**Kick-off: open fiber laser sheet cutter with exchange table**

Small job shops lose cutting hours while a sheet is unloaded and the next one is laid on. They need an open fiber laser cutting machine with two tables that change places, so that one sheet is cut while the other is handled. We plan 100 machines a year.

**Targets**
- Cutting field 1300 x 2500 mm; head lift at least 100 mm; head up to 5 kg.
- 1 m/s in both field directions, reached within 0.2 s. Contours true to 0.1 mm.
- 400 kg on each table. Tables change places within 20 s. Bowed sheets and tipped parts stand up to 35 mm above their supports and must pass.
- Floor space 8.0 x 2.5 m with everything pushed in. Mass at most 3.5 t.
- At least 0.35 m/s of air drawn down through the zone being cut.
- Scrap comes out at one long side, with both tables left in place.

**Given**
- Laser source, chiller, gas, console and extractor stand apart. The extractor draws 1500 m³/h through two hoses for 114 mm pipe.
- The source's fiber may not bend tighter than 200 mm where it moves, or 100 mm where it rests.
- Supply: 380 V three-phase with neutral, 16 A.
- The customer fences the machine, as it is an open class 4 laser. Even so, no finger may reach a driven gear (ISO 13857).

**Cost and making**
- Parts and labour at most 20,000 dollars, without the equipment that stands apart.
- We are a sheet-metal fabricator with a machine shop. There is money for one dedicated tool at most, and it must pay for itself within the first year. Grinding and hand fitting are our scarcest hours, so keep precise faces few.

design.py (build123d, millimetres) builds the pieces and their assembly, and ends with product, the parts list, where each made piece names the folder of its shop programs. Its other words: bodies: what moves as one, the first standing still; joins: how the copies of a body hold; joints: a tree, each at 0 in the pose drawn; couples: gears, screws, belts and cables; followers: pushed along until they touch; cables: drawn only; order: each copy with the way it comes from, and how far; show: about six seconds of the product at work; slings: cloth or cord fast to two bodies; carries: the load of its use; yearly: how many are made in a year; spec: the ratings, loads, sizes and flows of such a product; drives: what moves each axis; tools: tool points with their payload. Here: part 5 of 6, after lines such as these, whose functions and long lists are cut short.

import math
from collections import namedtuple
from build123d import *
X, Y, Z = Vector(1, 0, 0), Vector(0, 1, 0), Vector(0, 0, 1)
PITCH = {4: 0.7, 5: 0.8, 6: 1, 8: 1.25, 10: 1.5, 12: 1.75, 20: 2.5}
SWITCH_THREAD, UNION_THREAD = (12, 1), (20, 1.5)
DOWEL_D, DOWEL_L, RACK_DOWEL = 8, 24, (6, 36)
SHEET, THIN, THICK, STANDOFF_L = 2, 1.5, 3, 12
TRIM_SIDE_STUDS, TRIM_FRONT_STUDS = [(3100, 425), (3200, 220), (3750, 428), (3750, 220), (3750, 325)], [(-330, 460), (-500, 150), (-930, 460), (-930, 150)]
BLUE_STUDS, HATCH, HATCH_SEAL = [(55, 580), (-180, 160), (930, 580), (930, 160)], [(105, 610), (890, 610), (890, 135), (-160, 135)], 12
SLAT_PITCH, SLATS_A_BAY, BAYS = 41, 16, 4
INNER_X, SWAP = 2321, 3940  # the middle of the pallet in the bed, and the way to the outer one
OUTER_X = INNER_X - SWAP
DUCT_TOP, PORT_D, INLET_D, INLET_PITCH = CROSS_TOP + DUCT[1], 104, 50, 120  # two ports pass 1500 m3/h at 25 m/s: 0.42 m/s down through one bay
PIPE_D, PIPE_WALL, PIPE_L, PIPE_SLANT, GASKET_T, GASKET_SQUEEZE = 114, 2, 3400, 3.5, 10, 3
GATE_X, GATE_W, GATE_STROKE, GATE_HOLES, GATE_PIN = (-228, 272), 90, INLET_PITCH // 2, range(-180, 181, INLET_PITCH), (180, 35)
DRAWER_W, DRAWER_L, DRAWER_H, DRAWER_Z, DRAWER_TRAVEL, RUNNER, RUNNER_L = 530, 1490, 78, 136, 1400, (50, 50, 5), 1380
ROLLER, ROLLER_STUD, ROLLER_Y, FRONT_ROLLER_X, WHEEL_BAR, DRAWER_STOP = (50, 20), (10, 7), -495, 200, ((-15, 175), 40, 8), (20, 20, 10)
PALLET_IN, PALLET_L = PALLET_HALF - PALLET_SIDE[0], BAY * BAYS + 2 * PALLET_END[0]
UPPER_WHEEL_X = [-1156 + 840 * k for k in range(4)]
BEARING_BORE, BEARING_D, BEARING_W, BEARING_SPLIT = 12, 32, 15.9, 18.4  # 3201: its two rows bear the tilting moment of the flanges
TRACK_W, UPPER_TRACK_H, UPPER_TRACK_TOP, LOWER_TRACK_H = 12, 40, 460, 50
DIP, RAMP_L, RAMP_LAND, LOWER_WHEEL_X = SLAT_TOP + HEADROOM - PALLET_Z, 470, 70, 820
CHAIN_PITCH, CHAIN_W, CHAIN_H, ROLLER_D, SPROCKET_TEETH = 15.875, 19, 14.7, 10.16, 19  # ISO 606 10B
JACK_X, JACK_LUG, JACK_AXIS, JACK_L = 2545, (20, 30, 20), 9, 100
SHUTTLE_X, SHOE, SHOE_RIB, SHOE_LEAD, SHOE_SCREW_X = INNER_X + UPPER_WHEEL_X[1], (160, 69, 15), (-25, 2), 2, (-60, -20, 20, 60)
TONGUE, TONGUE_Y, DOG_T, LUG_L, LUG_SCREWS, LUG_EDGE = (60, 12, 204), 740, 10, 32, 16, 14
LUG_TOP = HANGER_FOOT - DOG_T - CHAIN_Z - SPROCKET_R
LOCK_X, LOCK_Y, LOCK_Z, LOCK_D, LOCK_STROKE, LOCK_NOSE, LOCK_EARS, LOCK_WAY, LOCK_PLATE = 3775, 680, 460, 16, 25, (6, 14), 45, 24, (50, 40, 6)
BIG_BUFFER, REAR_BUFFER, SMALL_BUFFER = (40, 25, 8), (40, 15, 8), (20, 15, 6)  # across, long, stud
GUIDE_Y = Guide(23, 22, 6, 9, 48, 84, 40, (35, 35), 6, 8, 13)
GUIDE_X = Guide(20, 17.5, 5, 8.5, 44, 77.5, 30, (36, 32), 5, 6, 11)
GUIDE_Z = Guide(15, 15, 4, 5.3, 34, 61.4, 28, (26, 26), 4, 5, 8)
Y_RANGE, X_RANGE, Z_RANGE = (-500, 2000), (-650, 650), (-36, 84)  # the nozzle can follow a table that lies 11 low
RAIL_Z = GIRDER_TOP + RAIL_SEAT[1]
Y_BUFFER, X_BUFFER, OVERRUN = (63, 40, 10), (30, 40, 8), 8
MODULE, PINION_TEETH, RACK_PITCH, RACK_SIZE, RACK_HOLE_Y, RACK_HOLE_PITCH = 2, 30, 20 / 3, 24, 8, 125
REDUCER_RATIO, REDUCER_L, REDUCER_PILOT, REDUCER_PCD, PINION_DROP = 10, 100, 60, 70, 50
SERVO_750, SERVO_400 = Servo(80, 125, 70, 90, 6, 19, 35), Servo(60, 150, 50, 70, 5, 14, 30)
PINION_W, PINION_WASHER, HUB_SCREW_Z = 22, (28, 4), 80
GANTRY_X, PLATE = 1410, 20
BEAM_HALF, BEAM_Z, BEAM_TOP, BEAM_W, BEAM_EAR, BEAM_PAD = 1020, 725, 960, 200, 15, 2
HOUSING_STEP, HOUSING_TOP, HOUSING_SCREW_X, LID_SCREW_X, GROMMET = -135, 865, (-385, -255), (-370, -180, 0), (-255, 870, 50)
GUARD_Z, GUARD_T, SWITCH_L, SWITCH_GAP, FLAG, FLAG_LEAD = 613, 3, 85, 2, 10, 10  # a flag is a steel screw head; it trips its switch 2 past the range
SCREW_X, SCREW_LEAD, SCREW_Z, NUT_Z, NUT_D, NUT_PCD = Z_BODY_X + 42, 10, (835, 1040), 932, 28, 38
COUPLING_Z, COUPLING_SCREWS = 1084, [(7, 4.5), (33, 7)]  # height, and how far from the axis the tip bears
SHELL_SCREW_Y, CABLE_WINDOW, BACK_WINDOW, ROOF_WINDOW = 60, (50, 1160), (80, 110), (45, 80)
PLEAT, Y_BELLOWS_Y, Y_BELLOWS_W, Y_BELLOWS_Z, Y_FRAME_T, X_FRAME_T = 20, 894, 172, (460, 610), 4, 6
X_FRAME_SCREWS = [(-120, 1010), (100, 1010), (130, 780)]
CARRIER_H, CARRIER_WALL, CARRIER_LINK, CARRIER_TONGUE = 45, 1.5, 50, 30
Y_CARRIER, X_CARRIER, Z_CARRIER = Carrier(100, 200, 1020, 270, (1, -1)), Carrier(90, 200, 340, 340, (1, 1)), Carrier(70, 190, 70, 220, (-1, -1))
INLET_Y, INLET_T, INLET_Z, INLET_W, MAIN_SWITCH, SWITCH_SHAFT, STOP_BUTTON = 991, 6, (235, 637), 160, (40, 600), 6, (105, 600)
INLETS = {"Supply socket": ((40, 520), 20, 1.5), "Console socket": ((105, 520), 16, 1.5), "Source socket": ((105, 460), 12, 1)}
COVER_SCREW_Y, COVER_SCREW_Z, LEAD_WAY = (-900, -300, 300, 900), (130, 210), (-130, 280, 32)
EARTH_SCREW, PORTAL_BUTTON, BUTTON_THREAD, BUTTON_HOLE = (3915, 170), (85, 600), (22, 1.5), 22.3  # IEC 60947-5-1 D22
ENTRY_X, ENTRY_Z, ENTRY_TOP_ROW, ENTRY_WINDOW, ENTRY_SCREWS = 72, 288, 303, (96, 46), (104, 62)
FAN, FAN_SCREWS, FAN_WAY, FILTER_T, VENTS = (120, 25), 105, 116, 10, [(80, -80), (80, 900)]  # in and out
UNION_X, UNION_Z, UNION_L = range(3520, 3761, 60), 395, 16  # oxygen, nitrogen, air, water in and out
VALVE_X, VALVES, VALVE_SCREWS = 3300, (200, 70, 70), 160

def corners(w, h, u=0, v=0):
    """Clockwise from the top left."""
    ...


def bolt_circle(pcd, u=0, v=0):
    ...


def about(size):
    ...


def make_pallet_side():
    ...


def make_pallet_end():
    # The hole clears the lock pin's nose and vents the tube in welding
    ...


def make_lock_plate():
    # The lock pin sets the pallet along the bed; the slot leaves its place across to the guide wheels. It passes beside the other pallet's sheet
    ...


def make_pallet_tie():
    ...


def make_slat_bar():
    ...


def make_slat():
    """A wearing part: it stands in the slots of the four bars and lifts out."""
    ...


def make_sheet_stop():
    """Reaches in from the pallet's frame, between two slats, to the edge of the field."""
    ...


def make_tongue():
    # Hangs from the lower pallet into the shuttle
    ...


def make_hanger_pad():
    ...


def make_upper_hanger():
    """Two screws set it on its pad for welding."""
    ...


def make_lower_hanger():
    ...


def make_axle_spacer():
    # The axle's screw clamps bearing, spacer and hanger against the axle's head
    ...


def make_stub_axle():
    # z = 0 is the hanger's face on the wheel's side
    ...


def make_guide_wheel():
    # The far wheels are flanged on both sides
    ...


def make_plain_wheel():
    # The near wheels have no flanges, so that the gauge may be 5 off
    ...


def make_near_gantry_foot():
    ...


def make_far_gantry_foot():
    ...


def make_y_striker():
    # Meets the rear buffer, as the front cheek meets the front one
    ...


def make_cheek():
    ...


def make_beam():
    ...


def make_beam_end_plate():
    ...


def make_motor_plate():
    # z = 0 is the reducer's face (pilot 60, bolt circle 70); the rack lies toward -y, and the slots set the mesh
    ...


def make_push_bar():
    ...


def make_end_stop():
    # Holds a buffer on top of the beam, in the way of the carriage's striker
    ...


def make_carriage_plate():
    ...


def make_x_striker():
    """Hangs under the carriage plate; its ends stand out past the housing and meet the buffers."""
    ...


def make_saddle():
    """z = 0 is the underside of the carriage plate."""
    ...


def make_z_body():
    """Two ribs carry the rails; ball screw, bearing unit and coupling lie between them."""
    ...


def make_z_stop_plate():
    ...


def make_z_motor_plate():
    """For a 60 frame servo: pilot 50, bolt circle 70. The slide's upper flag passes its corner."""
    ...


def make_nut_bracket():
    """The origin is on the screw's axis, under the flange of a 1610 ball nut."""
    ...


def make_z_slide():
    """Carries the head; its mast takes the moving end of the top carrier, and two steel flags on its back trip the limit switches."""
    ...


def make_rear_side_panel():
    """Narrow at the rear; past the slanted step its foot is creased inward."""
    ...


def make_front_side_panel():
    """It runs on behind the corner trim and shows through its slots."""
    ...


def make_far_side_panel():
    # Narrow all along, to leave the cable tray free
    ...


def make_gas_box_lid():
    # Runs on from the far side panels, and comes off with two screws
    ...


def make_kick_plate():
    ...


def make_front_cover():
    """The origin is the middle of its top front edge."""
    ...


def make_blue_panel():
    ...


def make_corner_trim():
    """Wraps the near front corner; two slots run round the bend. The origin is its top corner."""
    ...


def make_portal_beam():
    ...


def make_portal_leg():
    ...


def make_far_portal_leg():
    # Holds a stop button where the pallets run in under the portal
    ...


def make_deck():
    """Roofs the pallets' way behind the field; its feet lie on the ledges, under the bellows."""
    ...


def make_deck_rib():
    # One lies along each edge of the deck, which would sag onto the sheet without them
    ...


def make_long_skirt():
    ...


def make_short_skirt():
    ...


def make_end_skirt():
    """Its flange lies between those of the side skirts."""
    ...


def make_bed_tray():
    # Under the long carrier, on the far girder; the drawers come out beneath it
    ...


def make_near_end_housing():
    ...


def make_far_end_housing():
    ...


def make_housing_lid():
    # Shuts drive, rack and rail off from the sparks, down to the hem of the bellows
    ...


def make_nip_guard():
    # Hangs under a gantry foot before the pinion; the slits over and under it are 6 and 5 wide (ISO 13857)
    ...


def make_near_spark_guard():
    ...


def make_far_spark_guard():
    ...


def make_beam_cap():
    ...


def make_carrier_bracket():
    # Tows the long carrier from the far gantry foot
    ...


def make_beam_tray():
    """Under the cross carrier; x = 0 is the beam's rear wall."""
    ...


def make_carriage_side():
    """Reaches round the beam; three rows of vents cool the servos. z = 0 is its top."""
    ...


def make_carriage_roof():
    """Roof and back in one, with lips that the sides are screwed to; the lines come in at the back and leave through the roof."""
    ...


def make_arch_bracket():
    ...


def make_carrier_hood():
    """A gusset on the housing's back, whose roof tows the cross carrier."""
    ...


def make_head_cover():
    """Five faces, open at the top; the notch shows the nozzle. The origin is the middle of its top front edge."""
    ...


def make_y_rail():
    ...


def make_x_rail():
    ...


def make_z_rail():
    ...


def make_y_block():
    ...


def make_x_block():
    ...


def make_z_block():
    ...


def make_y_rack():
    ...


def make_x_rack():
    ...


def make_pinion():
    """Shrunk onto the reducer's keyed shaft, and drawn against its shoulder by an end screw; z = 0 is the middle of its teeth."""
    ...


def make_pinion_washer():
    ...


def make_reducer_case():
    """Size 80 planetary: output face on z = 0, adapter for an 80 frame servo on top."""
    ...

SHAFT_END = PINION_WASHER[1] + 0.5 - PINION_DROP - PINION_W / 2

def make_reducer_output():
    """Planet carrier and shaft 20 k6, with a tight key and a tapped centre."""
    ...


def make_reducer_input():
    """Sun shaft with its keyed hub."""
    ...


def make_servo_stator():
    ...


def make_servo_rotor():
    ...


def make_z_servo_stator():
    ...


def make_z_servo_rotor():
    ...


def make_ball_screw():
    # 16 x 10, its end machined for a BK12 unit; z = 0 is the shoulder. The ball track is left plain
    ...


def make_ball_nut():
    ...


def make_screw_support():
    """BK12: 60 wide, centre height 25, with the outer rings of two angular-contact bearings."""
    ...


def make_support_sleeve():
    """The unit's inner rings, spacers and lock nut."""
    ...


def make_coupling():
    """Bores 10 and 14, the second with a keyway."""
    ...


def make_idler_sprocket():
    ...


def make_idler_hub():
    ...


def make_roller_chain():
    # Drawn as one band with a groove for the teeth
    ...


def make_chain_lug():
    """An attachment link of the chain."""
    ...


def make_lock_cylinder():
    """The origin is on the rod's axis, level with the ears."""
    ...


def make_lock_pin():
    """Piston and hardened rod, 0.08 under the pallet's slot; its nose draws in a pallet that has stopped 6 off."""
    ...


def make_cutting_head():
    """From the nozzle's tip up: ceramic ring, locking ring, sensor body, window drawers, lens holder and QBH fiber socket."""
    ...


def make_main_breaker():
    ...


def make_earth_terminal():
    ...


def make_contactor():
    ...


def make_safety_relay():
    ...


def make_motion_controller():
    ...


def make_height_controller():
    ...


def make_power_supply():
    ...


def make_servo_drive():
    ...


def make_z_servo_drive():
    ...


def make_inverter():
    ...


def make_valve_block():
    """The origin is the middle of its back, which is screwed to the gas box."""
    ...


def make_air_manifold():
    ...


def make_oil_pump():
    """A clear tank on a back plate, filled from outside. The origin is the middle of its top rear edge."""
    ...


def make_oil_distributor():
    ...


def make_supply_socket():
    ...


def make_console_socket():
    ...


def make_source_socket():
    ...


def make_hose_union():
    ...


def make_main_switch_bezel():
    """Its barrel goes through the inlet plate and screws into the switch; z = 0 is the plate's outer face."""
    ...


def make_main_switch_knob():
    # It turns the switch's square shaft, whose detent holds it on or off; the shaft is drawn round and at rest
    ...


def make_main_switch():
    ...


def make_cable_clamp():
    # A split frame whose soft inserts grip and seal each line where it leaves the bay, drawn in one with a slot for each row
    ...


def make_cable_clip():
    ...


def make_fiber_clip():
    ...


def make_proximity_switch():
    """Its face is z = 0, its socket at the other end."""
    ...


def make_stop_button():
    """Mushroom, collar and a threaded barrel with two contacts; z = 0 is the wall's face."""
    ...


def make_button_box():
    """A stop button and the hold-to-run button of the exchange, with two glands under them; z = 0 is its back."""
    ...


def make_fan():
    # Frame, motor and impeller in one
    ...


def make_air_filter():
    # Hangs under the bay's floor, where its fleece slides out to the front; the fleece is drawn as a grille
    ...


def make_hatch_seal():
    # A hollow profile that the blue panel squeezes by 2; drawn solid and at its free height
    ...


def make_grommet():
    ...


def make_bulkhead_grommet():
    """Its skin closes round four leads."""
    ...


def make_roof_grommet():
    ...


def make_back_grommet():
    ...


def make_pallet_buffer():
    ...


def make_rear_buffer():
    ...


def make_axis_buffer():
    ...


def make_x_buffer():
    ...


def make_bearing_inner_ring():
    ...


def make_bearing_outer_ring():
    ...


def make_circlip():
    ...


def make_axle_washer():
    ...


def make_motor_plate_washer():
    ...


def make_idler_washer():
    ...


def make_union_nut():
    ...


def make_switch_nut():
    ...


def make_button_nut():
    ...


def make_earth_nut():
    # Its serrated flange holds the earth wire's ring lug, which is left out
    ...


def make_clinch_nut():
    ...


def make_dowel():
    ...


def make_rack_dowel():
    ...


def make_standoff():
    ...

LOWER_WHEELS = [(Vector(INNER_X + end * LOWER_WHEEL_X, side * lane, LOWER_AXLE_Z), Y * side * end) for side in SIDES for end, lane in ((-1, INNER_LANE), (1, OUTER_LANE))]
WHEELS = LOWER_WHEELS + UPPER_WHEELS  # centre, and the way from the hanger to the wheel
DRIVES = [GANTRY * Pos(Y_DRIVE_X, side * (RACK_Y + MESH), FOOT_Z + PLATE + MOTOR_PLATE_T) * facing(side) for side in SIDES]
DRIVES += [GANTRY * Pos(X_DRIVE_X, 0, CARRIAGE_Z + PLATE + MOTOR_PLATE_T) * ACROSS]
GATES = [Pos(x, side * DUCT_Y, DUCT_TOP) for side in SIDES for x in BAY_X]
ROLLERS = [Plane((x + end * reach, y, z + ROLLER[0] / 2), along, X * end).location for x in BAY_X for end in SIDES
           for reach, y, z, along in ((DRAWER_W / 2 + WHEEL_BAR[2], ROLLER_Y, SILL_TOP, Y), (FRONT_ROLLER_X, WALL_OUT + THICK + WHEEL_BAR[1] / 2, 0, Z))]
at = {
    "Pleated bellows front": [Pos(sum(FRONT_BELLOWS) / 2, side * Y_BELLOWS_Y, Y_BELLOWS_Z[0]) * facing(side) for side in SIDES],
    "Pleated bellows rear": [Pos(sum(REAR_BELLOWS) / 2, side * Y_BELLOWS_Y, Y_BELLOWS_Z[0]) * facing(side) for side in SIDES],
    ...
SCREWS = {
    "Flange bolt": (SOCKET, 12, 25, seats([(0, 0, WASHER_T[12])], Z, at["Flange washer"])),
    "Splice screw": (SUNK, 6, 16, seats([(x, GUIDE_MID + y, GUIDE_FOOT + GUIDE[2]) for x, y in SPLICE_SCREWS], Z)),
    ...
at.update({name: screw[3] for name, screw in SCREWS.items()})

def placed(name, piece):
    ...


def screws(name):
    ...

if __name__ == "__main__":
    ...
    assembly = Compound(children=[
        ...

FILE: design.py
        at["Idler washer"][0] * make_idler_washer(),  # Idler washer-1
        at["Idler hub"][0] * make_idler_hub(),  # Idler hub-1
        at["Idler sprocket"][0] * make_idler_sprocket(),  # Idler sprocket-1
        at["Roller chain"][0] * make_roller_chain(),  # Roller chain-1
        *placed("Chain lug", make_chain_lug()),  # Chain lug
        at["Lock cylinder"][0] * make_lock_cylinder(),  # Lock cylinder-1
        at["Lock pin"][0] * make_lock_pin(),  # Lock pin-1
        *placed("Pallet buffer", make_pallet_buffer()),  # Pallet buffer
        *placed("Rear buffer", make_rear_buffer()),  # Rear buffer
        *placed("Pallet side", make_pallet_side()),  # Pallet side
        *placed("Pallet end", make_pallet_end()),  # Pallet end
        *placed("Lock plate", make_lock_plate()),  # Lock plate
        *placed("Pallet tie", make_pallet_tie()),  # Pallet tie
        *placed("Slat bar", make_slat_bar()),  # Slat bar
        *placed("Slat", make_slat()),  # Slat
        *placed("Sheet stop", make_sheet_stop()),  # Sheet stop
        *placed("Black sheet stop", make_sheet_stop()),  # Black sheet stop
        at["Tongue"][0] * make_tongue(),  # Tongue-1
        *placed("Lower hanger", make_lower_hanger()),  # Lower hanger
        *placed("Upper hanger", make_upper_hanger()),  # Upper hanger
        *placed("Hanger pad", make_hanger_pad()),  # Hanger pad
        *placed("Stub axle", make_stub_axle()),  # Stub axle
        *placed("Axle spacer", make_axle_spacer()),  # Axle spacer
        *placed("Plain wheel", make_plain_wheel()),  # Plain wheel
        *placed("Guide wheel", make_guide_wheel()),  # Guide wheel
        *placed("Bearing inner ring", make_bearing_inner_ring()),  # Bearing inner ring
        *placed("Bearing outer ring", make_bearing_outer_ring()),  # Bearing outer ring
        *placed("Circlip", make_circlip()),  # Circlip
        *placed("Axle washer", make_axle_washer()),  # Axle washer
        *placed("Y rail", make_y_rail()),  # Y rail
        *placed("X rail", make_x_rail()),  # X rail
        *placed("Z rail", make_z_rail()),  # Z rail
        *placed("Y block", make_y_block()),  # Y block
        *placed("X block", make_x_block()),  # X block
        *placed("Z block", make_z_block()),  # Z block
        *placed("Y rack", make_y_rack()),  # Y rack
        at["X rack"][0] * make_x_rack(),  # X rack-1
        *placed("Rack dowel", make_rack_dowel()),  # Rack dowel
        *placed("End stop", make_end_stop()),  # End stop
        *placed("X buffer", make_x_buffer()),  # X buffer
        *placed("Axis buffer", make_axis_buffer()),  # Axis buffer
        *placed("Y striker", make_y_striker()),  # Y striker
        at["X striker"][0] * make_x_striker(),  # X striker-1
        *placed("Motor plate", make_motor_plate()),  # Motor plate
        *placed("Motor plate washer", make_motor_plate_washer()),  # Motor plate washer
        *placed("Push bar", make_push_bar()),  # Push bar
        *placed("Reducer case", make_reducer_case()),  # Reducer case
        *placed("Reducer output", make_reducer_output()),  # Reducer output
        *placed("Reducer input", make_reducer_input()),  # Reducer input
        *placed("Pinion", make_pinion()),  # Pinion
        *placed("Pinion washer", make_pinion_washer()),  # Pinion washer
        *placed("Servo stator", make_servo_stator()),  # Servo stator
        *placed("Servo rotor", make_servo_rotor()),  # Servo rotor
        at["Near gantry foot"][0] * make_near_gantry_foot(),  # Near gantry foot-1
        at["Far gantry foot"][0] * make_far_gantry_foot(),  # Far gantry foot-1
        *placed("Cheek", make_cheek()),  # Cheek
        at["Beam"][0] * make_beam(),  # Beam-1
        *placed("Beam end plate", make_beam_end_plate()),  # Beam end plate
        *placed("Oil distributor", make_oil_distributor()),  # Oil distributor
        *placed("Dowel", make_dowel()),  # Dowel
        at["Carriage plate"][0] * make_carriage_plate(),  # Carriage plate-1
        at["Saddle"][0] * make_saddle(),  # Saddle-1
        at["Z body"][0] * make_z_body(),  # Z body-1
        at["Z stop plate"][0] * make_z_stop_plate(),  # Z stop plate-1
        at["Z motor plate"][0] * make_z_motor_plate(),  # Z motor plate-1
        at["Z servo stator"][0] * make_z_servo_stator(),  # Z servo stator-1
        at["Z servo rotor"][0] * make_z_servo_rotor(),  # Z servo rotor-1
        at["Coupling"][0] * make_coupling(),  # Coupling-1
        at["Screw support"][0] * make_screw_support(),  # Screw support-1
        at["Support sleeve"][0] * make_support_sleeve(),  # Support sleeve-1
        at["Ball screw"][0] * make_ball_screw(),  # Ball screw-1
        at["Ball nut"][0] * make_ball_nut(),  # Ball nut-1
        at["Nut bracket"][0] * make_nut_bracket(),  # Nut bracket-1
        at["Z slide"][0] * make_z_slide(),  # Z slide-1
        at["Cutting head"][0] * make_cutting_head(),  # Cutting head-1
        at["Earth terminal"][0] * make_earth_terminal(),  # Earth terminal-1
        at["Main breaker"][0] * make_main_breaker(),  # Main breaker-1
        *placed("Contactor", make_contactor()),  # Contactor
        at["Safety relay"][0] * make_safety_relay(),  # Safety relay-1
        at["Oil pump"][0] * make_oil_pump(),  # Oil pump-1
        at["Power supply"][0] * make_power_supply(),  # Power supply-1
        *placed("Servo drive", make_servo_drive()),  # Servo drive
        at["Z servo drive"][0] * make_z_servo_drive(),  # Z servo drive-1
        at["Inverter"][0] * make_inverter(),  # Inverter-1
        at["Motion controller"][0] * make_motion_controller(),  # Motion controller-1
        at["Height controller"][0] * make_height_controller(),  # Height controller-1

        at["Valve block"][0] * make_valve_block(),  # Valve block-1
        at["Air manifold"][0] * make_air_manifold(),  # Air manifold-1
        at["Supply socket"][0] * make_supply_socket(),  # Supply socket-1
        at["Console socket"][0] * make_console_socket(),  # Console socket-1
        at["Source socket"][0] * make_source_socket(),  # Source socket-1
        at["Main switch bezel"][0] * make_main_switch_bezel(),  # Main switch bezel-1
        at["Main switch knob"][0] * make_main_switch_knob(),  # Main switch knob-1
        at["Main switch"][0] * make_main_switch(),  # Main switch-1
        at["Earth nut"][0] * make_earth_nut(),  # Earth nut-1
        at["Cable clamp"][0] * make_cable_clamp(),  # Cable clamp-1
        *placed("Cable clip", make_cable_clip()),  # Cable clip
        at["Fiber clip"][0] * make_fiber_clip(),  # Fiber clip-1
        at["Bulkhead grommet"][0] * make_bulkhead_grommet(),  # Bulkhead grommet-1
        at["Roof grommet"][0] * make_roof_grommet(),  # Roof grommet-1
        at["Back grommet"][0] * make_back_grommet(),  # Back grommet-1
        *placed("Hose union", make_hose_union()),  # Hose union
        *placed("Union nut", make_union_nut()),  # Union nut
        *placed("Proximity switch", make_proximity_switch()),  # Proximity switch
        *placed("Switch nut", make_switch_nut()),  # Switch nut
        *placed("Stop button", make_stop_button()),  # Stop button
        *placed("Button nut", make_button_nut()),  # Button nut
        *placed("Button box", make_button_box()),  # Button box
        at["Fan"][0] * make_fan(),  # Fan-1
        *placed("Air filter", make_air_filter()),  # Air filter
        at["Hatch seal"][0] * make_hatch_seal(),  # Hatch seal-1
        *placed("Grommet", make_grommet()),  # Grommet
        *placed("Bed tray", make_bed_tray()),  # Bed tray
        at["Carrier bracket"][0] * make_carrier_bracket(),  # Carrier bracket-1
        at["Beam tray"][0] * make_beam_tray(),  # Beam tray-1
        at["Rear side panel"][0] * make_rear_side_panel(),  # Rear side panel-1
        at["Front side panel"][0] * make_front_side_panel(),  # Front side panel-1
        *placed("Far side panel", make_far_side_panel()),  # Far side panel
        at["Gas box lid"][0] * make_gas_box_lid(),  # Gas box lid-1
        at["Kick plate"][0] * make_kick_plate(),  # Kick plate-1
        at["Front cover"][0] * make_front_cover(),  # Front cover-1
        at["Blue panel"][0] * make_blue_panel(),  # Blue panel-1
        at["Corner trim"][0] * make_corner_trim(),  # Corner trim-1
        *placed("Standoff", make_standoff()),  # Standoff
        at["Portal beam"][0] * make_portal_beam(),  # Portal beam-1
        at["Portal leg"][0] * make_portal_leg(),  # Portal leg-1
        at["Far portal leg"][0] * make_far_portal_leg(),  # Far portal leg-1
        at["Deck"][0] * make_deck(),  # Deck-1
        *placed("Deck rib", make_deck_rib()),  # Deck rib
        *placed("Long skirt", make_long_skirt()),  # Long skirt
        *placed("Short skirt", make_short_skirt()),  # Short skirt
        at["End skirt"][0] * make_end_skirt(),  # End skirt-1
        at["Near end housing"][0] * make_near_end_housing(),  # Near end housing-1
        at["Far end housing"][0] * make_far_end_housing(),  # Far end housing-1
        *placed("Housing lid", make_housing_lid()),  # Housing lid
        *placed("Nip guard", make_nip_guard()),  # Nip guard
        at["Near spark guard"][0] * make_near_spark_guard(),  # Near spark guard-1
        at["Far spark guard"][0] * make_far_spark_guard(),  # Far spark guard-1
        *placed("Beam cap", make_beam_cap()),  # Beam cap
        *placed("Carriage side", make_carriage_side()),  # Carriage side
        at["Carriage roof"][0] * make_carriage_roof(),  # Carriage roof-1
        at["Arch bracket"][0] * make_arch_bracket(),  # Arch bracket-1
        at["Carrier hood"][0] * make_carrier_hood(),  # Carrier hood-1
        at["Head cover"][0] * make_head_cover(),  # Head cover-1
        *placed("Clinch nut", make_clinch_nut()),  # Clinch nut
        *placed("Roof nut", make_clinch_nut()),  # Roof nut
        *placed("Housing nut", make_clinch_nut()),  # Housing nut
        *screws("Flange bolt"),  # Flange bolt
        *screws("Splice screw"),  # Splice screw
        *screws("Tie bolt"),  # Tie bolt
        *screws("Gearmotor bolt"),  # Gearmotor bolt
        *screws("Sprocket set screw"),  # Sprocket set screw
        *screws("Idler bolt"),  # Idler bolt
        *screws("Slide bolt"),  # Slide bolt
        *screws("Jack screw"),  # Jack screw
        *screws("Shuttle screw"),  # Shuttle screw
        *screws("Lug screw"),  # Lug screw
        *screws("Lock screw"),  # Lock screw
        *screws("Damper screw"),  # Damper screw
        *screws("Gate screw"),  # Gate screw
        *screws("Shield screw"),  # Shield screw
        *screws("Hanger screw"),  # Hanger screw
        *screws("Axle screw"),  # Axle screw
        *screws("Y rail screw"),  # Y rail screw
        *screws("X rail screw"),  # X rail screw
        *screws("Z rail screw"),  # Z rail screw
        *screws("Y block screw"),  # Y block screw
        *screws("X block screw"),  # X block screw
        *screws("Z block screw"),  # Z block screw
        *screws("Y rack screw"),  # Y rack screw
        *screws("X rack screw"),  # X rack screw
        *screws("End stop screw"),  # End stop screw
        *screws("Y striker screw"),  # Y striker screw
        *screws("X striker screw"),  # X striker screw
        *screws("Flag screw"),  # Flag screw
        *screws("Reducer screw"),  # Reducer screw
        *screws("Servo screw"),  # Servo screw
        *screws("Hub set screw"),  # Hub set screw
        *screws("Pinion screw"),  # Pinion screw
        *screws("Motor plate screw"),  # Motor plate screw
        *screws("Push bar screw"),  # Push bar screw
        *screws("Mesh set screw"),  # Mesh set screw
        *screws("Cheek bolt"),  # Cheek bolt
        *screws("Beam bolt"),  # Beam bolt
        *screws("End plate screw"),  # End plate screw
        *screws("Oiler screw"),  # Oiler screw
        *screws("Saddle bolt"),  # Saddle bolt
        *screws("Z body bolt"),  # Z body bolt
        *screws("Z plate screw"),  # Z plate screw
        *screws("Support screw"),  # Support screw
        *screws("Nut screw"),  # Nut screw
        *screws("Coupling set screw"),  # Coupling set screw
        *screws("Z servo screw"),  # Z servo screw
        *screws("Nut bracket screw"),  # Nut bracket screw
        *screws("Head screw"),  # Head screw
        *screws("Unit screw"),  # Unit screw
        *screws("Manifold screw"),  # Manifold screw
        *screws("Valve screw"),  # Valve screw
        *screws("Pump screw"),  # Pump screw
        *screws("Box screw"),  # Box screw
        *screws("Fan screw"),  # Fan screw
        *screws("Filter screw"),  # Filter screw
        *screws("Clamp screw"),  # Clamp screw
        *screws("Clip screw"),  # Clip screw
        *screws("Fiber clip screw"),  # Fiber clip screw
        *screws("Earth screw"),  # Earth screw
        *screws("Bed tray screw"),  # Bed tray screw
        *screws("Beam tray screw"),  # Beam tray screw
        *screws("Carrier screw"),  # Carrier screw
        *screws("Bracket screw"),  # Bracket screw
        *screws("Housing screw"),  # Housing screw
        *screws("Lid screw"),  # Lid screw
        *screws("Nip guard screw"),  # Nip guard screw
        *screws("Guard screw"),  # Guard screw
        *screws("Cap screw"),  # Cap screw
        *screws("Way frame screw"),  # Way frame screw
        *screws("Inner frame screw"),  # Inner frame screw
        *screws("Outer frame screw"),  # Outer frame screw
        *screws("Shell screw"),  # Shell screw
        *screws("Roof screw"),  # Roof screw
        *screws("Thumb screw"),  # Thumb screw
        *screws("Kick plate screw"),  # Kick plate screw
        *screws("Panel screw"),  # Panel screw
        *screws("Deck screw"),  # Deck screw
        *screws("Hatch screw"),  # Hatch screw
        *screws("Trim screw"),  # Trim screw
        *screws("Cover screw"),  # Cover screw
        *screws("Portal screw"),  # Portal screw
        *screws("Skirt screw"),  # Skirt screw
    ])


# Pieces

def every(*names):
    return [f"{name}-{k + 1}" for name in names for k in range(len(at[name]))]


def some(name, *numbers):
    return [f"{name}-{k}" for k in numbers]


def share(name, k, parts=2):
    """The k-th of so many equal shares of a piece's copies, from 0."""
    count = len(at[name]) // parts
    return every(name)[k * count:(k + 1) * count]


def made(material, finish, *names):
    return {name: {"folder": name.lower().replace(" ", "_"), "material": material, "finish": finish} for name in names}


def bought(what, material, finish, grams=None, threads=None, **more):
    given = {"bought": what, "material": material, "finish": finish, "grams": grams, "threads": threads, **more}
    return {key: value for key, value in given.items() if value}


def thread(size, points, way, length, male=False, pitch=None):
    return [{"male": male, "d": size, "pitch": pitch or PITCH[size], "from": list(p), "to": list(Vector(p) + way * length)} for p in points]


def guide_set(axis, guide, size, grams):
    what = f"linear guide, size {size} profile rail with two preloaded blocks"
    holes = thread(guide.thread, [(x, y, guide.height) for x, y in corners(*guide.holes)], -Z, guide.depth)
    return {f"{axis} rail": bought(what, "bearing steel 100Cr6", "steel"), f"{axis} block": bought(what, "bearing steel 100Cr6", "steel", grams, holes)}


S235, S355, DC01, ALU, ALU_SHEET = "mild steel S235", "structural steel S355", "steel DC01", "aluminium 6061-T6", "aluminium 5052-H32"
BLACK, DARK, GREY, PALE, WHITE, BLUE = (f"{colour} paint" for colour in ("#161616", "#3c3c3e", "#808080", "#d6d6d6", "#f2f2f2", "#1763b8"))
RACK_SET, BALL_SCREW = "helical rack and pinion set, module 2, 30 teeth, hardened and ground", "ball screw 1610 with flange nut"
REDUCER = "planetary reducer size 80, 10:1, 3 arcmin"
SERVO, Z_MOTOR = "AC servo motor 220 V 750 W, 2.39 N m, 17-bit encoder", "AC servo motor 220 V 400 W, 1.27 N m, 17-bit encoder, holding brake"
GEARMOTOR, SWITCH_KNOB = "brake motor 380 V 1.5 kW with size 63 worm gear, 20:1", "lockable rotary knob D22"
CHAIN, IDLER, SUPPORT = "roller chain 10B-1 with two attachment links", "idler sprocket 10B, 19 teeth, with ball bearing", "fixed bearing unit BK12"
LOCK, BEAM_BELLOWS = "single-acting pneumatic shot pin cylinder 32 x 25, 6 bar, with two end switches", "flame-resistant beam bellows, 295 x 277, with two end frames"
DAMPER_CYLINDER, DRAWER_WHEEL = "double-acting flat pneumatic cylinder 20 x 60, 6 bar, FKM seals", "grooved steel track roller 50 x 20 with sealed ball bearing and M10 stud"

pieces = {
    **made(S235, BLACK, "Sill", "Post", "Girder", "Cross member", "End cross member", "Fume duct", "Duct cap", "Bulkhead", "Wall end plate", "Switch tab",
           "Rail seat", "Rack seat", "Slag funnel", "Drawer runner", "Drawer guide", "Scrap drawer", "Drawer front", "Inlet plate", "Bay floor", "Foot plate", "Foot gusset", "Track bracket",
           "Bed chain strip", "Bed shuttle guide", "Bed guide lip", "Guide splice", "Jack lug", "Shield rib", "Buffer post", "Deck ledge", "Wheel bar", "Drawer stop", "Gas box"),
    **made(S355, BLACK, "Upper bed track", "Outer ramp track", "Inner ramp track"),
    **made(S355, PALE, "Upper rear track", "Outer rear track", "Inner rear track"),
    **made(S235, PALE, "Top rail", "End rail", "Leg", "Low rail", "Rear cross member", "Frame flange", "Stop post", "Rear chain strip", "Rear shuttle guide", "Gearmotor base",
           "Rear guide lip", "Exhaust pipe", "Track tie"),
    **made(S235, DARK, "Pallet side", "Pallet end", "Lock plate", "Tongue", "Lower hanger", "Upper hanger", "Hanger pad", "Chain dog"),
    **made(S235, "steel", "Pallet tie", "Slat bar", "Sheet stop"),
    **made(S235, "blackened steel", "Shuttle arm", "Tongue guide", "Idler slide", "End stop", "Push bar"),
    **made(S235, "blackened steel", "Slat", "Heat shield", "Duct shield"),  # not coated: the dark skin is mill scale
    **made("galvanised steel DX51D", "zinc steel", "Damper gate"),
    **made("steel C45", "blackened steel", "Guide wheel", "Plain wheel", "Stub axle", "Axle spacer"),
    **made("brass C360", "brass", "Shuttle shoe"),
    **made(ALU, "aluminium", "Near gantry foot", "Far gantry foot", "Cheek", "Beam end plate", "Motor plate", "Carriage plate", "Saddle", "Z body", "Z stop plate",
           "Z motor plate", "Nut bracket", "Z slide", "Y striker", "X striker"),
    **made("aluminium 6063-T6", "aluminium", "Beam"),
    **made(DC01, WHITE, "Rear side panel", "Front side panel", "Far side panel", "Front cover", "Portal beam", "Portal leg", "Far portal leg", "Near end housing", "Far end housing",
           "Housing lid", "Near spark guard", "Far spark guard", "Beam cap", "Carrier bracket", "Gas box lid"),
    **made(DC01, PALE, "Long skirt", "Short skirt", "End skirt"),
    **made(DC01, BLACK, "Kick plate", "Corner trim", "Bed tray", "Nip guard"),
    **made(DC01, GREY, "Deck"), **made(S235, GREY, "Deck rib"),
    **made(DC01, BLUE, "Blue panel"),
    **made(ALU_SHEET, WHITE, "Beam tray", "Carriage side", "Carriage roof", "Arch bracket", "Carrier hood"),
    **made(ALU_SHEET, BLUE, "Head cover"),
    "Pipe flange": {"folder": "duct_cap", "material": S235, "finish": PALE},
    "Black sheet stop": {"folder": "sheet_stop", "material": S235, "finish": "blackened steel"},

    **guide_set("Y", GUIDE_Y, 25, 510), **guide_set("X", GUIDE_X, 20, 300), **guide_set("Z", GUIDE_Z, 15, 180),
    **{name: bought(RACK_SET, "steel C45", "steel") for name in ("Y rack", "X rack")},
    "Pinion": bought(RACK_SET, "case-hardening steel 16MnCr5", "steel"),
    "Pinion washer": bought("countersunk shaft end washer 28 x 4 for M6", "steel", "blackened steel"),
    "Reducer case": bought(REDUCER, "steel", "aluminium", 1350, thread(6, [(x, y, 0) for x, y in bolt_circle(REDUCER_PCD)], Z, 11)
                           + thread(6, [(x, y, REDUCER_L) for x, y in bolt_circle(SERVO_750.pcd)], -Z, 15)),
    "Reducer output": bought(REDUCER, "steel", "steel", 600, thread(6, [(0, 0, SHAFT_END)], Z, 18)),
    "Reducer input": bought(REDUCER, "steel", "steel", 250, thread(6, [(20, 0, HUB_SCREW_Z)], -X, 10.5)),
    "Servo stator": bought(SERVO, "aluminium", DARK, 2000), "Servo rotor": bought(SERVO, "steel", "steel", 800),
    "Z servo stator": bought(Z_MOTOR, "aluminium", DARK, 1350), "Z servo rotor": bought(Z_MOTOR, "steel", "steel", 450),
    "Ball screw": bought(BALL_SCREW, "hardened shaft steel", "steel"), "Ball nut": bought(BALL_SCREW, "bearing steel 100Cr6", "steel"),
    "Screw support": bought(SUPPORT, "steel", "blackened steel"), "Support sleeve": bought(SUPPORT, "steel", "steel"),
    "Coupling": bought("disc coupling 32 x 40, bores 10 and 14", "aluminium", "aluminium", 70, [t for z, r in COUPLING_SCREWS for t in thread(5, [(16, 0, z)], -X, 16 - r)]),
    "Gearmotor case": bought(GEARMOTOR, "aluminium", GREY, 22000), "Gearmotor shaft": bought(GEARMOTOR, "steel", "steel", 2200),
    "Drive sprocket": bought("sprocket 10B, 19 hardened teeth, bore 25 with keyway", "steel C45", "steel", None, thread(6, [(0, 25, 19)], -Y, 12.5)),
    "Idler hub": bought(IDLER, "steel", "steel"), "Idler sprocket": bought(IDLER, "steel", "steel"),
    "Roller chain": bought(CHAIN, "steel", "blackened steel", 9800),
    "Chain lug": bought(CHAIN, "steel", "blackened steel", None, thread(6, [(x, 0, LUG_TOP) for x in about(LUG_SCREWS)], -Z, LUG_TOP - CHAIN_H / 2)),
    "Lock cylinder": bought(LOCK, "aluminium", "aluminium", 700), "Lock pin": bought(LOCK, "hardened shaft steel", "chrome"),
    "Damper cylinder": bought(DAMPER_CYLINDER, "aluminium", "aluminium"),
    "Damper rod": bought(DAMPER_CYLINDER, "hardened shaft steel", "chrome", None, thread(5, [(GATE_X[0], 0, 0)], -X, 10)),
    "Gate pin": bought("shoulder screw DIN 923 M6 x 2.5", "steel", "zinc steel", None, thread(6, [(0, 0, 0)], -Z, 9, True)),
    "Drawer wheel stud": bought(DRAWER_WHEEL, "steel", "zinc steel", None, thread(ROLLER_STUD[0], [(0, 0, 0)], -Z, ROLLER_STUD[1], True)),
    "Drawer wheel": bought(DRAWER_WHEEL, "steel", "blackened steel"),
    "Cutting head": bought("fiber laser cutting head, QBH, 100 mm collimator, 125 mm focus, capacitive sensor", "aluminium", "aluminium", 4500),
    "Pleated bellows front": bought("flame-resistant way cover bellows, 172 x 150, front", "fabric", "black fabric", 2200),
    "Pleated bellows rear": bought("flame-resistant way cover bellows, 172 x 150, rear", "fabric", "black fabric", 2200),
    "Pleated bellows beam": bought(BEAM_BELLOWS, "fabric", "black fabric", 1100),
    "Bellows frame": bought(BEAM_BELLOWS, "aluminium", BLACK, None, thread(5, [(x, X_FRAME_T / 2, z - BEAM_TOP) for x, z in X_FRAME_SCREWS], -Y, X_FRAME_T)),
    # A drag chain bends in the hinges of its stiff links
    **{f"Cable drag chain {name}": bought(f"cable drag chain {CARRIER_H} x {carrier.width}, R{carrier.radius}", "PA6", "black plastic", grams, flexible=True)
       for name, carrier, grams in (("long", Y_CARRIER, 2900), ("cross", X_CARRIER, 1800), ("top", Z_CARRIER, 1000))},
    "Main switch": bought("main switch, 4 poles, 380 V 25 A, for a D22 hole", "PA6 V0", "black plastic", 160, thread(BUTTON_THREAD[0], [(0, 0, 0)], Z, 14, False, BUTTON_THREAD[1])),
    "Main switch knob": bought(SWITCH_KNOB, "PA6 V0", "red plastic", 25),
    "Main switch bezel": bought(SWITCH_KNOB, "PA6 V0", "yellow plastic", 15, thread(BUTTON_THREAD[0], [(0, 0, 0)], -Z, INLET_T + 10, True, BUTTON_THREAD[1])),
    "Main breaker": bought("circuit breaker, 4 poles, 380 V 16 A", "PA6 V0", "white plastic", 480),
    "Earth terminal": bought("earth terminal block", "brass", "brass", 150),
    "Contactor": bought("contactor 380 V 25 A with mirror contact, coil 24 V", "PA6 V0", "grey plastic", 530),
    "Safety relay": bought("two-channel safety relay 24 V", "PA6 V0", "yellow plastic", 300),
    "Power supply": bought("power supply 220 V to 24 V 10 A", "aluminium", "aluminium", 1000),
    "Servo drive": bought("servo drive 220 V 750 W, 5.5 A, 17 A peak", "PC V0", "white plastic", 1300),
    "Z servo drive": bought("servo drive 220 V 400 W, 2.8 A, 10 A peak, brake output", "PC V0", "white plastic", 1000),
    "Inverter": bought("inverter 380 V 1.5 kW, 4 A, brake output", "PC V0", "dark grey plastic", 1400),
    "Motion controller": bought("laser cutting motion controller 24 V", "aluminium", BLACK, 1100),
    "Height controller": bought("capacitive height controller 24 V, 1000 samples a second", "aluminium", BLACK, 600),
    "Valve block": bought("gas valve block 24 V: valves for air, oxygen and nitrogen, proportional valve, pressure switch", "aluminium", "aluminium", 1800,
                          thread(6, [(x, 0, 0) for x in about(VALVE_SCREWS)], -Y, 10)),
    "Air manifold": bought("pneumatic valve manifold 24 V, five stations", "aluminium", "aluminium", 700),
    "Oil pump": bought("lubrication pump 24 V with 2 l tank", "PA6", "grey plastic", 3000),
    "Oil distributor": bought("metering oil distributor", "brass", "brass"),
    **{name: bought(f"keyed circular panel socket M{size}, {rating}", "brass", "chrome", None, thread(size, [(0, 0, 0)], -Z, 2 * INLET_T, True, pitch))
       for (name, (_, size, pitch)), rating in zip(INLETS.items(), ("5 pins, 630 V 30 A", "14 pins, 24 V 3 A", "12 pins, 24 V 1.5 A"))},
    "Cable clamp": bought("split cable entry frame with strain relief for 19 lines", "PA6", "black plastic", None, thread(5, [(x, 0, z) for x, z in corners(*ENTRY_SCREWS)], -Y, 12)),
    "Cable clip": bought("cable clip 34 x 10", "PA6", "black plastic"), "Fiber clip": bought("cable clip 7", "PA6", "black plastic"),
    "Hose union": bought("bulkhead union M20 for 8 mm hose, 30 bar", "brass", "chrome", None, thread(UNION_THREAD[0], [(0, 0, 0)], -Z, UNION_L, True, UNION_THREAD[1])),
    "Proximity switch": bought("inductive proximity sensor M12, 24 V, 4 mm", "brass", "chrome", 40, thread(SWITCH_THREAD[0], [(0, 0, SWITCH_L)], -Z, SWITCH_L, True, SWITCH_THREAD[1])),
    "Stop button": bought("emergency stop switch D22, latching, two break contacts, 24 V 3 A", "PC", "red plastic", 60,
                          thread(BUTTON_THREAD[0], [(0, 0, 0)], -Z, 14, True, BUTTON_THREAD[1])),
    "Button nut": bought("panel nut M22 x 1.5", "PA6", "black plastic", None, thread(BUTTON_THREAD[0], [(0, 0, 0)], Z, BUTTON_THREAD[0] / 2, False, BUTTON_THREAD[1])),
    "Button box": bought("control station with a latching emergency stop switch and a hold-to-run button, 24 V 3 A", "PC", "yellow plastic", 300),
    "Fan": bought("fan 120 x 25, 24 V 5 W", "PBT-GF30", "black plastic", 180),
    "Air filter": bought("fan filter 120 with grille and G3 fleece", "ABS", "black plastic", 60, thread(4, [(x, y, 0) for x, y in corners(FAN_SCREWS, FAN_SCREWS)], -Z, FILTER_T)),
    "Hatch seal": bought(f"self-adhesive hollow EPDM sealing profile {HATCH_SEAL} x {HATCH_SEAL}", "rubber EPDM", "black rubber", 180),
    **{name: bought("grommet " + " x ".join(map(str, size)), "rubber EPDM", "black rubber")
       for name, size in (("Grommet", GROMMET[2:]), ("Bulkhead grommet", LEAD_WAY[2:]), ("Roof grommet", ROOF_WINDOW), ("Back grommet", BACK_WINDOW))},
    "Duct gasket": bought(f"self-adhesive EPDM foam gasket {PORT_D} x {PIPE_D + 10} x {GASKET_T}", "foam", "black rubber"),
    "Levelling foot": bought("levelling mount 140 x 140 with swivelling M20 stud", "steel", BLACK, None, thread(20, [(0, 0, 16)], Z, 60, True)),
    **{name: bought(f"rubber buffer {d} x {length} with M{stud} stud", "rubber NR", "black rubber", None, thread(stud, [(0, 0, 0)], -Z, stud + 2, True))
       for name, (d, length, stud) in (("Pallet buffer", BIG_BUFFER), ("Rear buffer", REAR_BUFFER), ("Axis buffer", SMALL_BUFFER))},
    **{name: bought(f"cellular polyurethane buffer {d} x {length} with M{stud} stud, {joules} J", "TPU", "black rubber", grams, thread(stud, [(0, 0, 0)], -Z, stud + 2, True))
       for name, (d, length, stud), joules, grams in (("Y buffer", Y_BUFFER, 100, 150), ("X buffer", X_BUFFER, 25, 35))},
    **{f"Bearing {part} ring": bought("sealed double-row ball bearing 3201-2RS", "bearing steel 100Cr6", "steel") for part in ("inner", "outer")},
    "Circlip": bought(f"circlip DIN 472 {BEARING_D}", "spring steel", "blackened steel", flexible=True),
    "Axle washer": bought("thick washer DIN 7349 M6", "steel", "zinc steel"),
    "Foot nut": {"bought": "ISO4035 M20", "finish": "blackened steel"}, "Switch nut": {"bought": "ISO4035 M12x1"}, "Union nut": {"bought": "ISO4035 M20x1.5"},
    **{name: {"bought": "CLINCH M5"} for name in ("Clinch nut", "Roof nut", "Housing nut")}, "Standoff": {"bought": f"STANDOFF M5x{STANDOFF_L}"},
    "Earth nut": bought("serrated flange nut DIN 6923 M5", "steel", "zinc steel", None, thread(5, [(0, 0, 0)], Z, 5)),
    **{f"{name} washer": {"bought": f"ISO7089 M{size}"} for name, size in (("Tie", 8), ("Motor plate", 8), ("Gearmotor", 10), ("Slide", 10), ("Flange", 12), ("Idler", 12))},
    **{name: {"bought": f"ISO2338 {d}x{length}"} for name, d, length in (("Dowel", DOWEL_D, DOWEL_L), ("Frame dowel", DOWEL_D, DOWEL_L), ("Rack dowel", *RACK_DOWEL))},
    **{name: {"bought": f"{standard} M{size}x{length}"} for name, (standard, size, length, _) in SCREWS.items()},
    "Thumb screw": bought("knurled thumb screw DIN 464 M5 x 10", "steel", "zinc steel", None, thread(5, [(0, 0, 0)], -Z, 10, True)),
    "Jack screw": bought(f"set screw DIN 913 M10 x {JACK_L}", "steel", "blackened steel", None, thread(10, [(0, 0, 0)], -Z, JACK_L, True)),
}
for screw_name, finish in (("Kick plate screw", "blackened steel"), ("Trim screw", "blackened steel"), ("Hanger screw", DARK), ("Hatch screw", BLUE)):
    pieces[screw_name]["finish"] = finish

# Bodies and joints

DRIVE_NAMES = ("near Y", "far Y", "X")
DAMPERS = range(1, len(GATES) + 1)
PALLET_PIECES = ("Pallet side", "Pallet end", "Lock plate", "Pallet tie", "Slat bar", "Slat")
WHEEL_COPIES = every("Plain wheel")[:2] + every("Guide wheel")[:2] + every("Plain wheel")[2:] + every("Guide wheel")[2:]
AXLE_PIECES = ("Stub axle", "Axle spacer", "Bearing inner ring", "Axle washer", "Axle screw")
DRIVE_PIECES = ("Motor plate", "Push bar", "Reducer case", "Servo stator", "Reducer screw", "Servo screw", "Motor plate washer", "Motor plate screw", "Push bar screw", "Mesh set screw")

# A bellows is listed with its moving end and a drag chain with its fixed end; the roller chain stands with the frame, and only its lugs travel
bodies = {
    "frame": every("Sill"),
    "gantry": every("Beam", "Near gantry foot", "Far gantry foot", "Cheek", "Beam end plate", "Oil distributor", "Y block", "X rail", "X rack", "Grommet", "Carrier bracket", "Beam tray",
                    "Near end housing", "Far end housing", "Housing lid", "Near spark guard", "Far spark guard", "Beam cap", "Pleated bellows front", "Pleated bellows rear",
                    "Cable drag chain cross", "X rail screw", "Y block screw", "X rack screw", "Cheek bolt", "Beam bolt", "End plate screw", "Oiler screw", "Beam tray screw",
                    "Bracket screw", "Housing screw", "Lid screw", "Guard screw", "Cap screw", "Outer frame screw", "Housing nut", "Nip guard", "Nip guard screw",
                    "Y striker", "Y striker screw", "End stop", "End stop screw", "X buffer")
    + [copy for name in DRIVE_PIECES for k in (0, 1) for copy in share(name, k, 3)] + every("Dowel")[:6] + ["Rack dowel-7"]
    + some("Flag screw", 4, 5) + share("Way frame screw", 1, 3) + some("Carrier screw", 3, 4, 5, 6) + some("Clinch nut", 3, 4, 5, 6)
    + some("Proximity switch", 1, 2, 3) + some("Switch nut", 1, 2, 3) + share("Bellows frame", 0),
    "carriage": every("Carriage plate", "Saddle", "Z body", "Z stop plate", "Z motor plate", "Z servo stator", "Screw support", "X block", "Z rail", "Carriage side", "Carriage roof",
                      "Arch bracket", "Carrier hood", "Head cover", "Pleated bellows beam", "Cable drag chain top", "X block screw", "Z rail screw", "Saddle bolt",
                      "Z body bolt", "Z plate screw", "Support screw", "Z servo screw", "Inner frame screw", "Shell screw", "Thumb screw",
                      "Roof nut", "Roof screw", "Roof grommet", "Back grommet", "Axis buffer", "X striker", "X striker screw")
    + [copy for name in DRIVE_PIECES for copy in share(name, 2, 3)] + every("Dowel")[6:] + some("Carrier screw", 7, 8, 9, 10) + every("Clinch nut")[6:14]
    + some("Proximity switch", 4, 5, 6, 7) + some("Switch nut", 4, 5, 6, 7) + share("Bellows frame", 1),
    "head": every("Z slide", "Cutting head", "Z block", "Ball nut", "Nut bracket", "Z block screw", "Nut screw", "Nut bracket screw", "Head screw") + some("Carrier screw", 11, 12)
    + some("Flag screw", 6, 7),
    **{f"{name} pinion": [f"{piece}-{k}" for piece in ("Pinion", "Reducer output", "Pinion washer", "Pinion screw")] for k, name in enumerate(DRIVE_NAMES, 1)},
    **{f"{name} rotor": [f"{piece}-{k}" for piece in ("Servo rotor", "Reducer input", "Hub set screw")] for k, name in enumerate(DRIVE_NAMES, 1)},
    "Z screw": every("Ball screw", "Support sleeve", "Coupling", "Coupling set screw", "Z servo rotor"),
    "upper pallet": [copy for name in PALLET_PIECES for copy in share(name, 1)] + every("Upper hanger", "Hanger pad", "Hanger screw", "Chain dog") + ["Chain lug-2"] + share("Lug screw", 1)
    + every("Black sheet stop")[1:] + [copy for name in AXLE_PIECES for copy in every(name)[len(LOWER_WHEELS):]],
    "shuttle": every("Shuttle shoe", "Shuttle arm", "Tongue guide", "Shuttle screw") + ["Chain lug-1"] + share("Lug screw", 0),
    "lower pallet": [copy for name in PALLET_PIECES for copy in share(name, 0)] + every("Lower hanger", "Tongue", "Sheet stop") + ["Black sheet stop-1"]
    + [copy for name in AXLE_PIECES for copy in every(name)[:len(LOWER_WHEELS)]],
    **{f"wheel {k}": [wheel, f"Bearing outer ring-{k}", f"Circlip-{k}"] for k, wheel in enumerate(WHEEL_COPIES, 1)},
    "drive sprocket": every("Drive sprocket", "Gearmotor shaft", "Sprocket set screw"),
    "idler": every("Idler sprocket"),
    "lock": every("Lock pin"),
    "main switch": every("Main switch knob"),
    **{f"damper {k}": [f"{piece}-{k}" for piece in ("Damper gate", "Damper rod", "Gate screw")] for k in DAMPERS},
    **{f"drawer {k + 1}": [copy for name in ("Scrap drawer", "Drawer front", "Wheel bar", "Drawer wheel stud") for copy in share(name, k, BAYS)] for k in range(BAYS)},
    **{f"drawer wheel {k}": [wheel] for k, wheel in enumerate(every("Drawer wheel"), 1)},
}


def slide(name, on, moves, point, axis, ends, **more):
    return {"name": name, "type": "slide", "on": on, "moves": moves, "at": list(point), "axis": list(axis), "range": list(ends), **more}


def hinge(name, on, point, axis):
    return {"name": name, "type": "hinge", "on": on, "moves": name, "at": list(point), "axis": list(axis)}


def where(name, k=0):
    return at[name][k].position


joints = [
    slide("Y", "frame", "gantry", (GANTRY_X, 0, RAIL_Z), X, Y_RANGE),
    slide("X", "gantry", "carriage", where("X rail"), Y, X_RANGE),
    slide("Z", "carriage", "head", where("Ball nut"), Z, Z_RANGE),
    *[hinge(f"{name} {part}", on, drive.position, Z) for name, on, drive in zip(DRIVE_NAMES, ("gantry", "gantry", "carriage"), DRIVES) for part in ("pinion", "rotor")],
    hinge("Z screw", "carriage", where("Ball screw"), Z),
    slide("lock", "frame", "lock", where("Lock pin"), Z, (-LOCK_STROKE, 0)),
    slide("swap", "frame", "upper pallet", (OUTER_X, 0, UPPER_TRACK_TOP), X, (0, SWAP), lifts_off=True, after={"lock": -LOCK_STROKE, "Z": Z_RANGE[1]}),
    slide("shuttle", "frame", "shuttle", where("Shuttle shoe"), X, (-SWAP, 0)),
    slide("dip", "shuttle", "lower pallet", (SHUTTLE_X, TONGUE_Y, where("Shuttle arm").Z), Z, (-DIP, 0), lifts_off=True),
    *[hinge(f"wheel {k}", "lower pallet" if k <= len(LOWER_WHEELS) else "upper pallet", centre, Y) for k, (centre, _) in enumerate(WHEELS, 1)],
    hinge("drive sprocket", "frame", where("Drive sprocket"), Y),
    hinge("idler", "frame", where("Idler sprocket"), Y),
    {**hinge("main switch", "frame", where("Main switch knob"), Y), "range": [0, 90]},
    *[slide(f"damper {k}", "frame", f"damper {k}", where("Damper rod", k - 1) + X * GATE_X[0], X, (0, GATE_STROKE)) for k in DAMPERS],
    *[slide(f"drawer {k + 1}", "frame", f"drawer {k + 1}", where("Scrap drawer", k), Y, (0, DRAWER_TRAVEL), lifts_off=True) for k in range(BAYS)],
    *[hinge(f"drawer wheel {k + 1}", f"drawer {k // 4 + 1}", place.position, X) for k, place in enumerate(ROLLERS)],
]

PINION_TURN, SPROCKET_TURN = 360 / (RACK_PITCH * PINION_TEETH), 360 / (CHAIN_PITCH * SPROCKET_TEETH)  # degrees a millimetre
WHEEL_TRACKS = [f"{lane} ramp track-{k}" for k in (1, 2) for lane in ("Inner", "Outer")] + [f"Upper rear track-{k}" for k in (1, 2) for _ in UPPER_WHEEL_X]
couples = [
    *[{"follows": f"{name} pinion", "drive": name[-1], "ratio": hand * PINION_TURN, "between": [f"Pinion-{k}", mate], "unit": True}
      for k, (name, hand, mate) in enumerate(zip(DRIVE_NAMES, (1, -1, -1), ("Y rack-1", "Y rack-4", "X rack-1")), 1)],
    *[{"follows": f"{name} rotor", "drive": f"{name} pinion", "ratio": REDUCER_RATIO, "between": [f"Reducer input-{k}", f"Reducer output-{k}"], "unit": True} for k, name in enumerate(DRIVE_NAMES, 1)],
    {"follows": "Z screw", "drive": "Z", "ratio": -360 / SCREW_LEAD, "between": ["Ball screw-1", "Ball nut-1"], "unit": True},
    {"follows": "drive sprocket", "drive": "swap", "ratio": SPROCKET_TURN, "between": ["Drive sprocket-1", "Chain lug-2"], "belt": "Roller chain-1"},
    {"follows": "idler", "drive": "drive sprocket", "between": ["Idler sprocket-1", "Drive sprocket-1"], "belt": "Roller chain-1"},
    {"follows": "shuttle", "drive": "drive sprocket", "ratio": -1 / SPROCKET_TURN, "between": ["Chain lug-1", "Drive sprocket-1"], "belt": "Roller chain-1"},
    *[{"follows": f"wheel {k}", "drive": "shuttle" if k <= len(LOWER_WHEELS) else "swap", "between": list(pair), "friction": True} for k, pair in enumerate(zip(WHEEL_COPIES, WHEEL_TRACKS), 1)],
]


# Joins

def each_to_each(these, those, how="weld"):
    return [[a, b, how] for a in these for b in those]


def in_pairs(these, those, how="weld"):
    return [[a, b, how] for a, b in zip(these, those)]


def twice(copies):
    return [copy for copy in copies for _ in range(2)]


BED_CROSS = every("End cross member", "Cross member")
BRACKETS = every("Track bracket")
BED_ARMS, REAR_ARMS = (BRACKETS[:6], BRACKETS[6:12]), (BRACKETS[12:17], BRACKETS[17:])
DUCTS = every("Fume duct")
CLINCHED = ["Bed tray-1", "Carrier bracket-1", "Beam tray-1", "Carrier hood-1", "Arch bracket-1", *every("Carriage side"), "Bed tray-2"]
FRONT_STANDOFFS, SIDE_STANDOFFS = every("Standoff")[:-len(TRIM_SIDE_STUDS)], every("Standoff")[-len(TRIM_SIDE_STUDS):]

# Frames, pallets, drawers and deck are MAG welded, the brackets on the carriage's roof TIG welded
joins = (each_to_each(DUCTS, BED_CROSS + every("Slag funnel", "Bulkhead")) + in_pairs(every("Fume duct", "Exhaust pipe"), every("Duct cap", "Pipe flange"))
         + each_to_each(every("Exhaust pipe"), every("Rear cross member")) + in_pairs(every("Switch tab"), 2 * ["Bulkhead-1"] + 2 * ["Top rail-1"]) + each_to_each(["Deck-1"], every("Deck rib"))
         + in_pairs(every("Drawer runner"), some("Cross member", 1, 2, 2, 3, 3, 4, 4, 5)) + in_pairs(every("Scrap drawer", "Drawer guide"), every("Drawer front") + every("Drawer runner")[::2])
         + each_to_each(["Bulkhead-1"], every("Sill", "Girder", "Inlet plate", "Bay floor"))
         + each_to_each(["Girder-2"], every("Bed shuttle guide", "Jack lug", "Gas box")) + each_to_each(["Bed chain strip-1"], BED_ARMS[1][:3]) + each_to_each(["Sill-2"], every("Drawer stop", "Drawer guide"))
         + each_to_each(["Bed shuttle guide-1"], every("Bed guide lip", "Guide splice")) + each_to_each(["Rear shuttle guide-1"], every("Rear guide lip"))
         + in_pairs(every("Wheel bar")[::2], twice(every("Scrap drawer"))) + in_pairs(every("Wheel bar")[1::2], twice(every("Drawer front"))) + in_pairs(every("Foot gusset"), twice(every("Foot plate")))
         + each_to_each(["Rear chain strip-1"], REAR_ARMS[1]) + each_to_each(["Rear shuttle guide-1"], some("Leg", 5, 6))
         + each_to_each(["End rail-1"], every("Top rail", "Stop post")) + in_pairs(["Gearmotor base-1"], every("Rear cross member"))
         + in_pairs(every("Upper hanger"), every("Hanger pad")) + in_pairs(every("Sheet stop", "Tongue"), some("Pallet side", 1, 1, 2, 2)) + [["Chain dog-1", "Upper hanger-6", "weld"]]
         + in_pairs(every("Black sheet stop"), ["Pallet end-2", *some("Pallet side", 3, 3, 4), "Pallet end-4"])
         + each_to_each(["Shuttle arm-1"], every("Tongue guide")) + each_to_each(["Carriage roof-1"], every("Arch bracket", "Carrier hood")))
for k in (0, 1):
    sill, girder, legs, low = share("Sill", k), share("Girder", k), share("Leg", k), share("Low rail", k)
    joins += each_to_each(sill + girder, share("Post", k) + share("Wall end plate", k)) + each_to_each(sill, BED_CROSS + share("Foot plate", k, 4)) + in_pairs(share("Post", k), BED_CROSS)
    joins += each_to_each(girder, share("Rail seat", k) + share("Rack seat", k) + share("Buffer post", k) + share("Deck ledge", k)) + each_to_each(sill, share("Foot gusset", k))
    joins += each_to_each(BED_ARMS[k], girder + share("Upper bed track", k)) + each_to_each(share("Fume duct", k), share("Shield rib", k))
    joins += in_pairs(every("Heat shield"), every("Slag funnel")[k:], "rests")
    joins += each_to_each(share("Outer ramp track", k), BED_CROSS[:5]) + each_to_each(share("Inner ramp track", k), BED_CROSS[:3])
    joins += each_to_each(share("Top rail", k), legs + share("Frame flange", k) + REAR_ARMS[k]) + each_to_each(share("Upper rear track", k), REAR_ARMS[k])
    joins += in_pairs(legs, low) + in_pairs(legs[1:], low) + in_pairs(legs + low, every("Rear cross member")) + in_pairs(legs, share("Foot plate", k + 2, 4))
    joins += each_to_each(share("Outer rear track", k), some("Rear cross member", 2, 3)) + each_to_each(share("Inner rear track", k), some("Rear cross member", 2, 3, 4))
    joins += each_to_each(share("Track tie", k), share("Outer rear track", k) + share("Inner rear track", k))
    joins += each_to_each(share("Pallet side", k) + share("Slat bar", k), share("Pallet end", k) + share("Pallet tie", k)) + in_pairs(share("Lock plate", k), share("Pallet end", k)[1:])
    joins += each_to_each(some("Pallet side", k + 1), share("Lower hanger", k)) + each_to_each(some("Pallet side", k + 3), share("Hanger pad", k))
    joins += each_to_each(share("Slat", k), share("Slat bar", k)[::3], "rests")
joins += in_pairs(every("Bearing outer ring"), WHEEL_COPIES, "press") + in_pairs(every("Circlip"), WHEEL_COPIES, "snap") + in_pairs(every("Pinion"), every("Reducer output"), "press")

joins += in_pairs(every("Frame dowel", "Rack dowel"), every("Wall end plate") + some("Rack seat", 1, 1, 1, 2, 2, 2) + ["Beam-1"], "press")
joins += [["Ball screw-1", "Support sleeve-1", "press"]]  # the unit's lock nut, on an M12 x 1 thread, clamps its inner rings against the screw's shoulder
joins += in_pairs(every("Dowel"), every("Cheek") + every("Cheek")[1::2] + 2 * every("Carriage plate") + 2 * every("Saddle"), "press")  # m6 in H7, tapped in and shut in by the other piece
joins += in_pairs(every("Clinch nut"), twice(CLINCHED), "press") + each_to_each(every("Roof nut"), ["Carriage roof-1"], "press")
joins += in_pairs(every("Housing nut"), twice(every("Near end housing", "Far end housing")), "press")
joins += each_to_each(FRONT_STANDOFFS, ["Front cover-1"], "press") + each_to_each(SIDE_STANDOFFS, ["Front side panel-1"], "press")
joins += in_pairs(2 * every("Pleated bellows beam"), every("Bellows frame"), "glue") + in_pairs(every("Duct gasket", "Hatch seal"), every("Duct cap", "Front cover"), "glue")
joins += in_pairs(every("Grommet", "Bulkhead grommet", "Roof grommet", "Back grommet"), every("Near end housing", "Far end housing", "Bulkhead") + 2 * ["Carriage roof-1"], "snap")


# Order of assembly

def put(copies, way=Z, travel=700, **more):
    return [{"put": copies, "from": list(way), "travel": travel, **more}]


def fish_in(copies, *moves):
    """The moves lead from the place outward, and then up."""
    return [{"put": copies, "path": [list(move) for move in (*moves, Z * 500)]}]


def from_sides(copies, way=1, travel=300):
    """The first half from the near side, the second from the far side; from within with way = -1."""
    half = len(copies) // 2
    return put(copies[:half], Y * -way, travel) + put(copies[half:], Y * way, travel)


def along_axis(copies, way=1, travel=None):
    """Each along its own z, those that lie alike in one step."""
    steps = {}
    for copy in copies:
        name, number = copy.rsplit("-", 1)
        axis = tuple(round(way * v, 6) for v in at[name][int(number) - 1].z_axis.direction)
        steps.setdefault((axis, travel or SCREWS[name][2] + 2), []).append(copy)
    return [step for (axis, length), alike in steps.items() for step in put(alike, axis, length)]


def screw_in(*names):
    return along_axis(every(*names))


def group(name, first, steps, way=Z, travel=700, path=None):
    return [{"group": name, "steps": [{"put": first}, *steps]}] + ([{"put": ["@" + name], "path": path}] if path else put(["@" + name], way, travel))


def wheel_steps(numbers):
    steps = along_axis(some("Stub axle", *numbers), -1, 35) + along_axis(some("Axle spacer", *numbers), 1, 25)
    for k in numbers:
        way = WHEELS[k - 1][1]
        steps += group(f"wheel set {k}", [WHEEL_COPIES[k - 1]], put([f"Bearing outer ring-{k}", f"Bearing inner ring-{k}"], way, 30) + put([f"Circlip-{k}"], way, 10), way, 30)
    return steps + along_axis(some("Axle washer", *numbers), 1, 20) + along_axis(some("Axle screw", *numbers), 1, 30)


def pallet_steps(k, fittings, wheels):
    (near, far), (rear, front) = share("Pallet side", k), share("Pallet end", k)
    frame = put([rear] + share("Pallet tie", k)) + put([far], Y) + put(share("Slat bar", k), X, PALLET_L) + put([front], X) + put(share("Lock plate", k), -Z)
    return group(f"pallet {k + 1}", [near], frame + fittings + wheel_steps(wheels)) + put(share("Slat", k), Z, 100)


def drive_steps(k):
    def own(*names):
        return [copy for name in names for copy in share(name, k, 3)]
    steps = (put(own("Reducer case", "Reducer output", "Reducer input"), Z, 80) + along_axis(own("Reducer screw")) + put(own("Pinion"), -Z, 70)
             + put(own("Pinion washer"), -Z, 10) + along_axis(own("Pinion screw"))
             + put(own("Servo stator", "Servo rotor"), Z, 60) + along_axis(own("Servo screw")) + along_axis(own("Hub set screw"), 1, 35))
    out_of_mesh = list(DRIVES[k].y_axis.direction * 5)
    return (group(f"{DRIVE_NAMES[k]} drive", own("Motor plate"), steps, path=[out_of_mesh, [0, 0, 500]]) + put(own("Push bar"), Z, 300)
            + along_axis(own("Push bar screw")) + along_axis(own("Mesh set screw")) + put(own("Motor plate washer"), Z, 30) + along_axis(own("Motor plate screw")))


def feet_steps(k):
    return [step for foot, nut in zip(share("Levelling foot", k), share("Foot nut", k)) for step in group(foot.lower().replace("-", " "), [foot], put([nut], Z, 70), -Z, 60)]


def guide_steps(axis, k, way, along, travels):
    """The blocks run onto the rail from its end, the farther one first."""
    runners = share(f"{axis} block", k)[::-1]
    return put(share(f"{axis} rail", k), way, 100) + along_axis(share(f"{axis} rail screw", k)) + [step for runner, travel in zip(runners, travels) for step in put([runner], along, travel)]


def switch_steps(*numbers):
    return along_axis(some("Proximity switch", *numbers), 1, 100) + along_axis(some("Switch nut", *numbers), 1, 60)
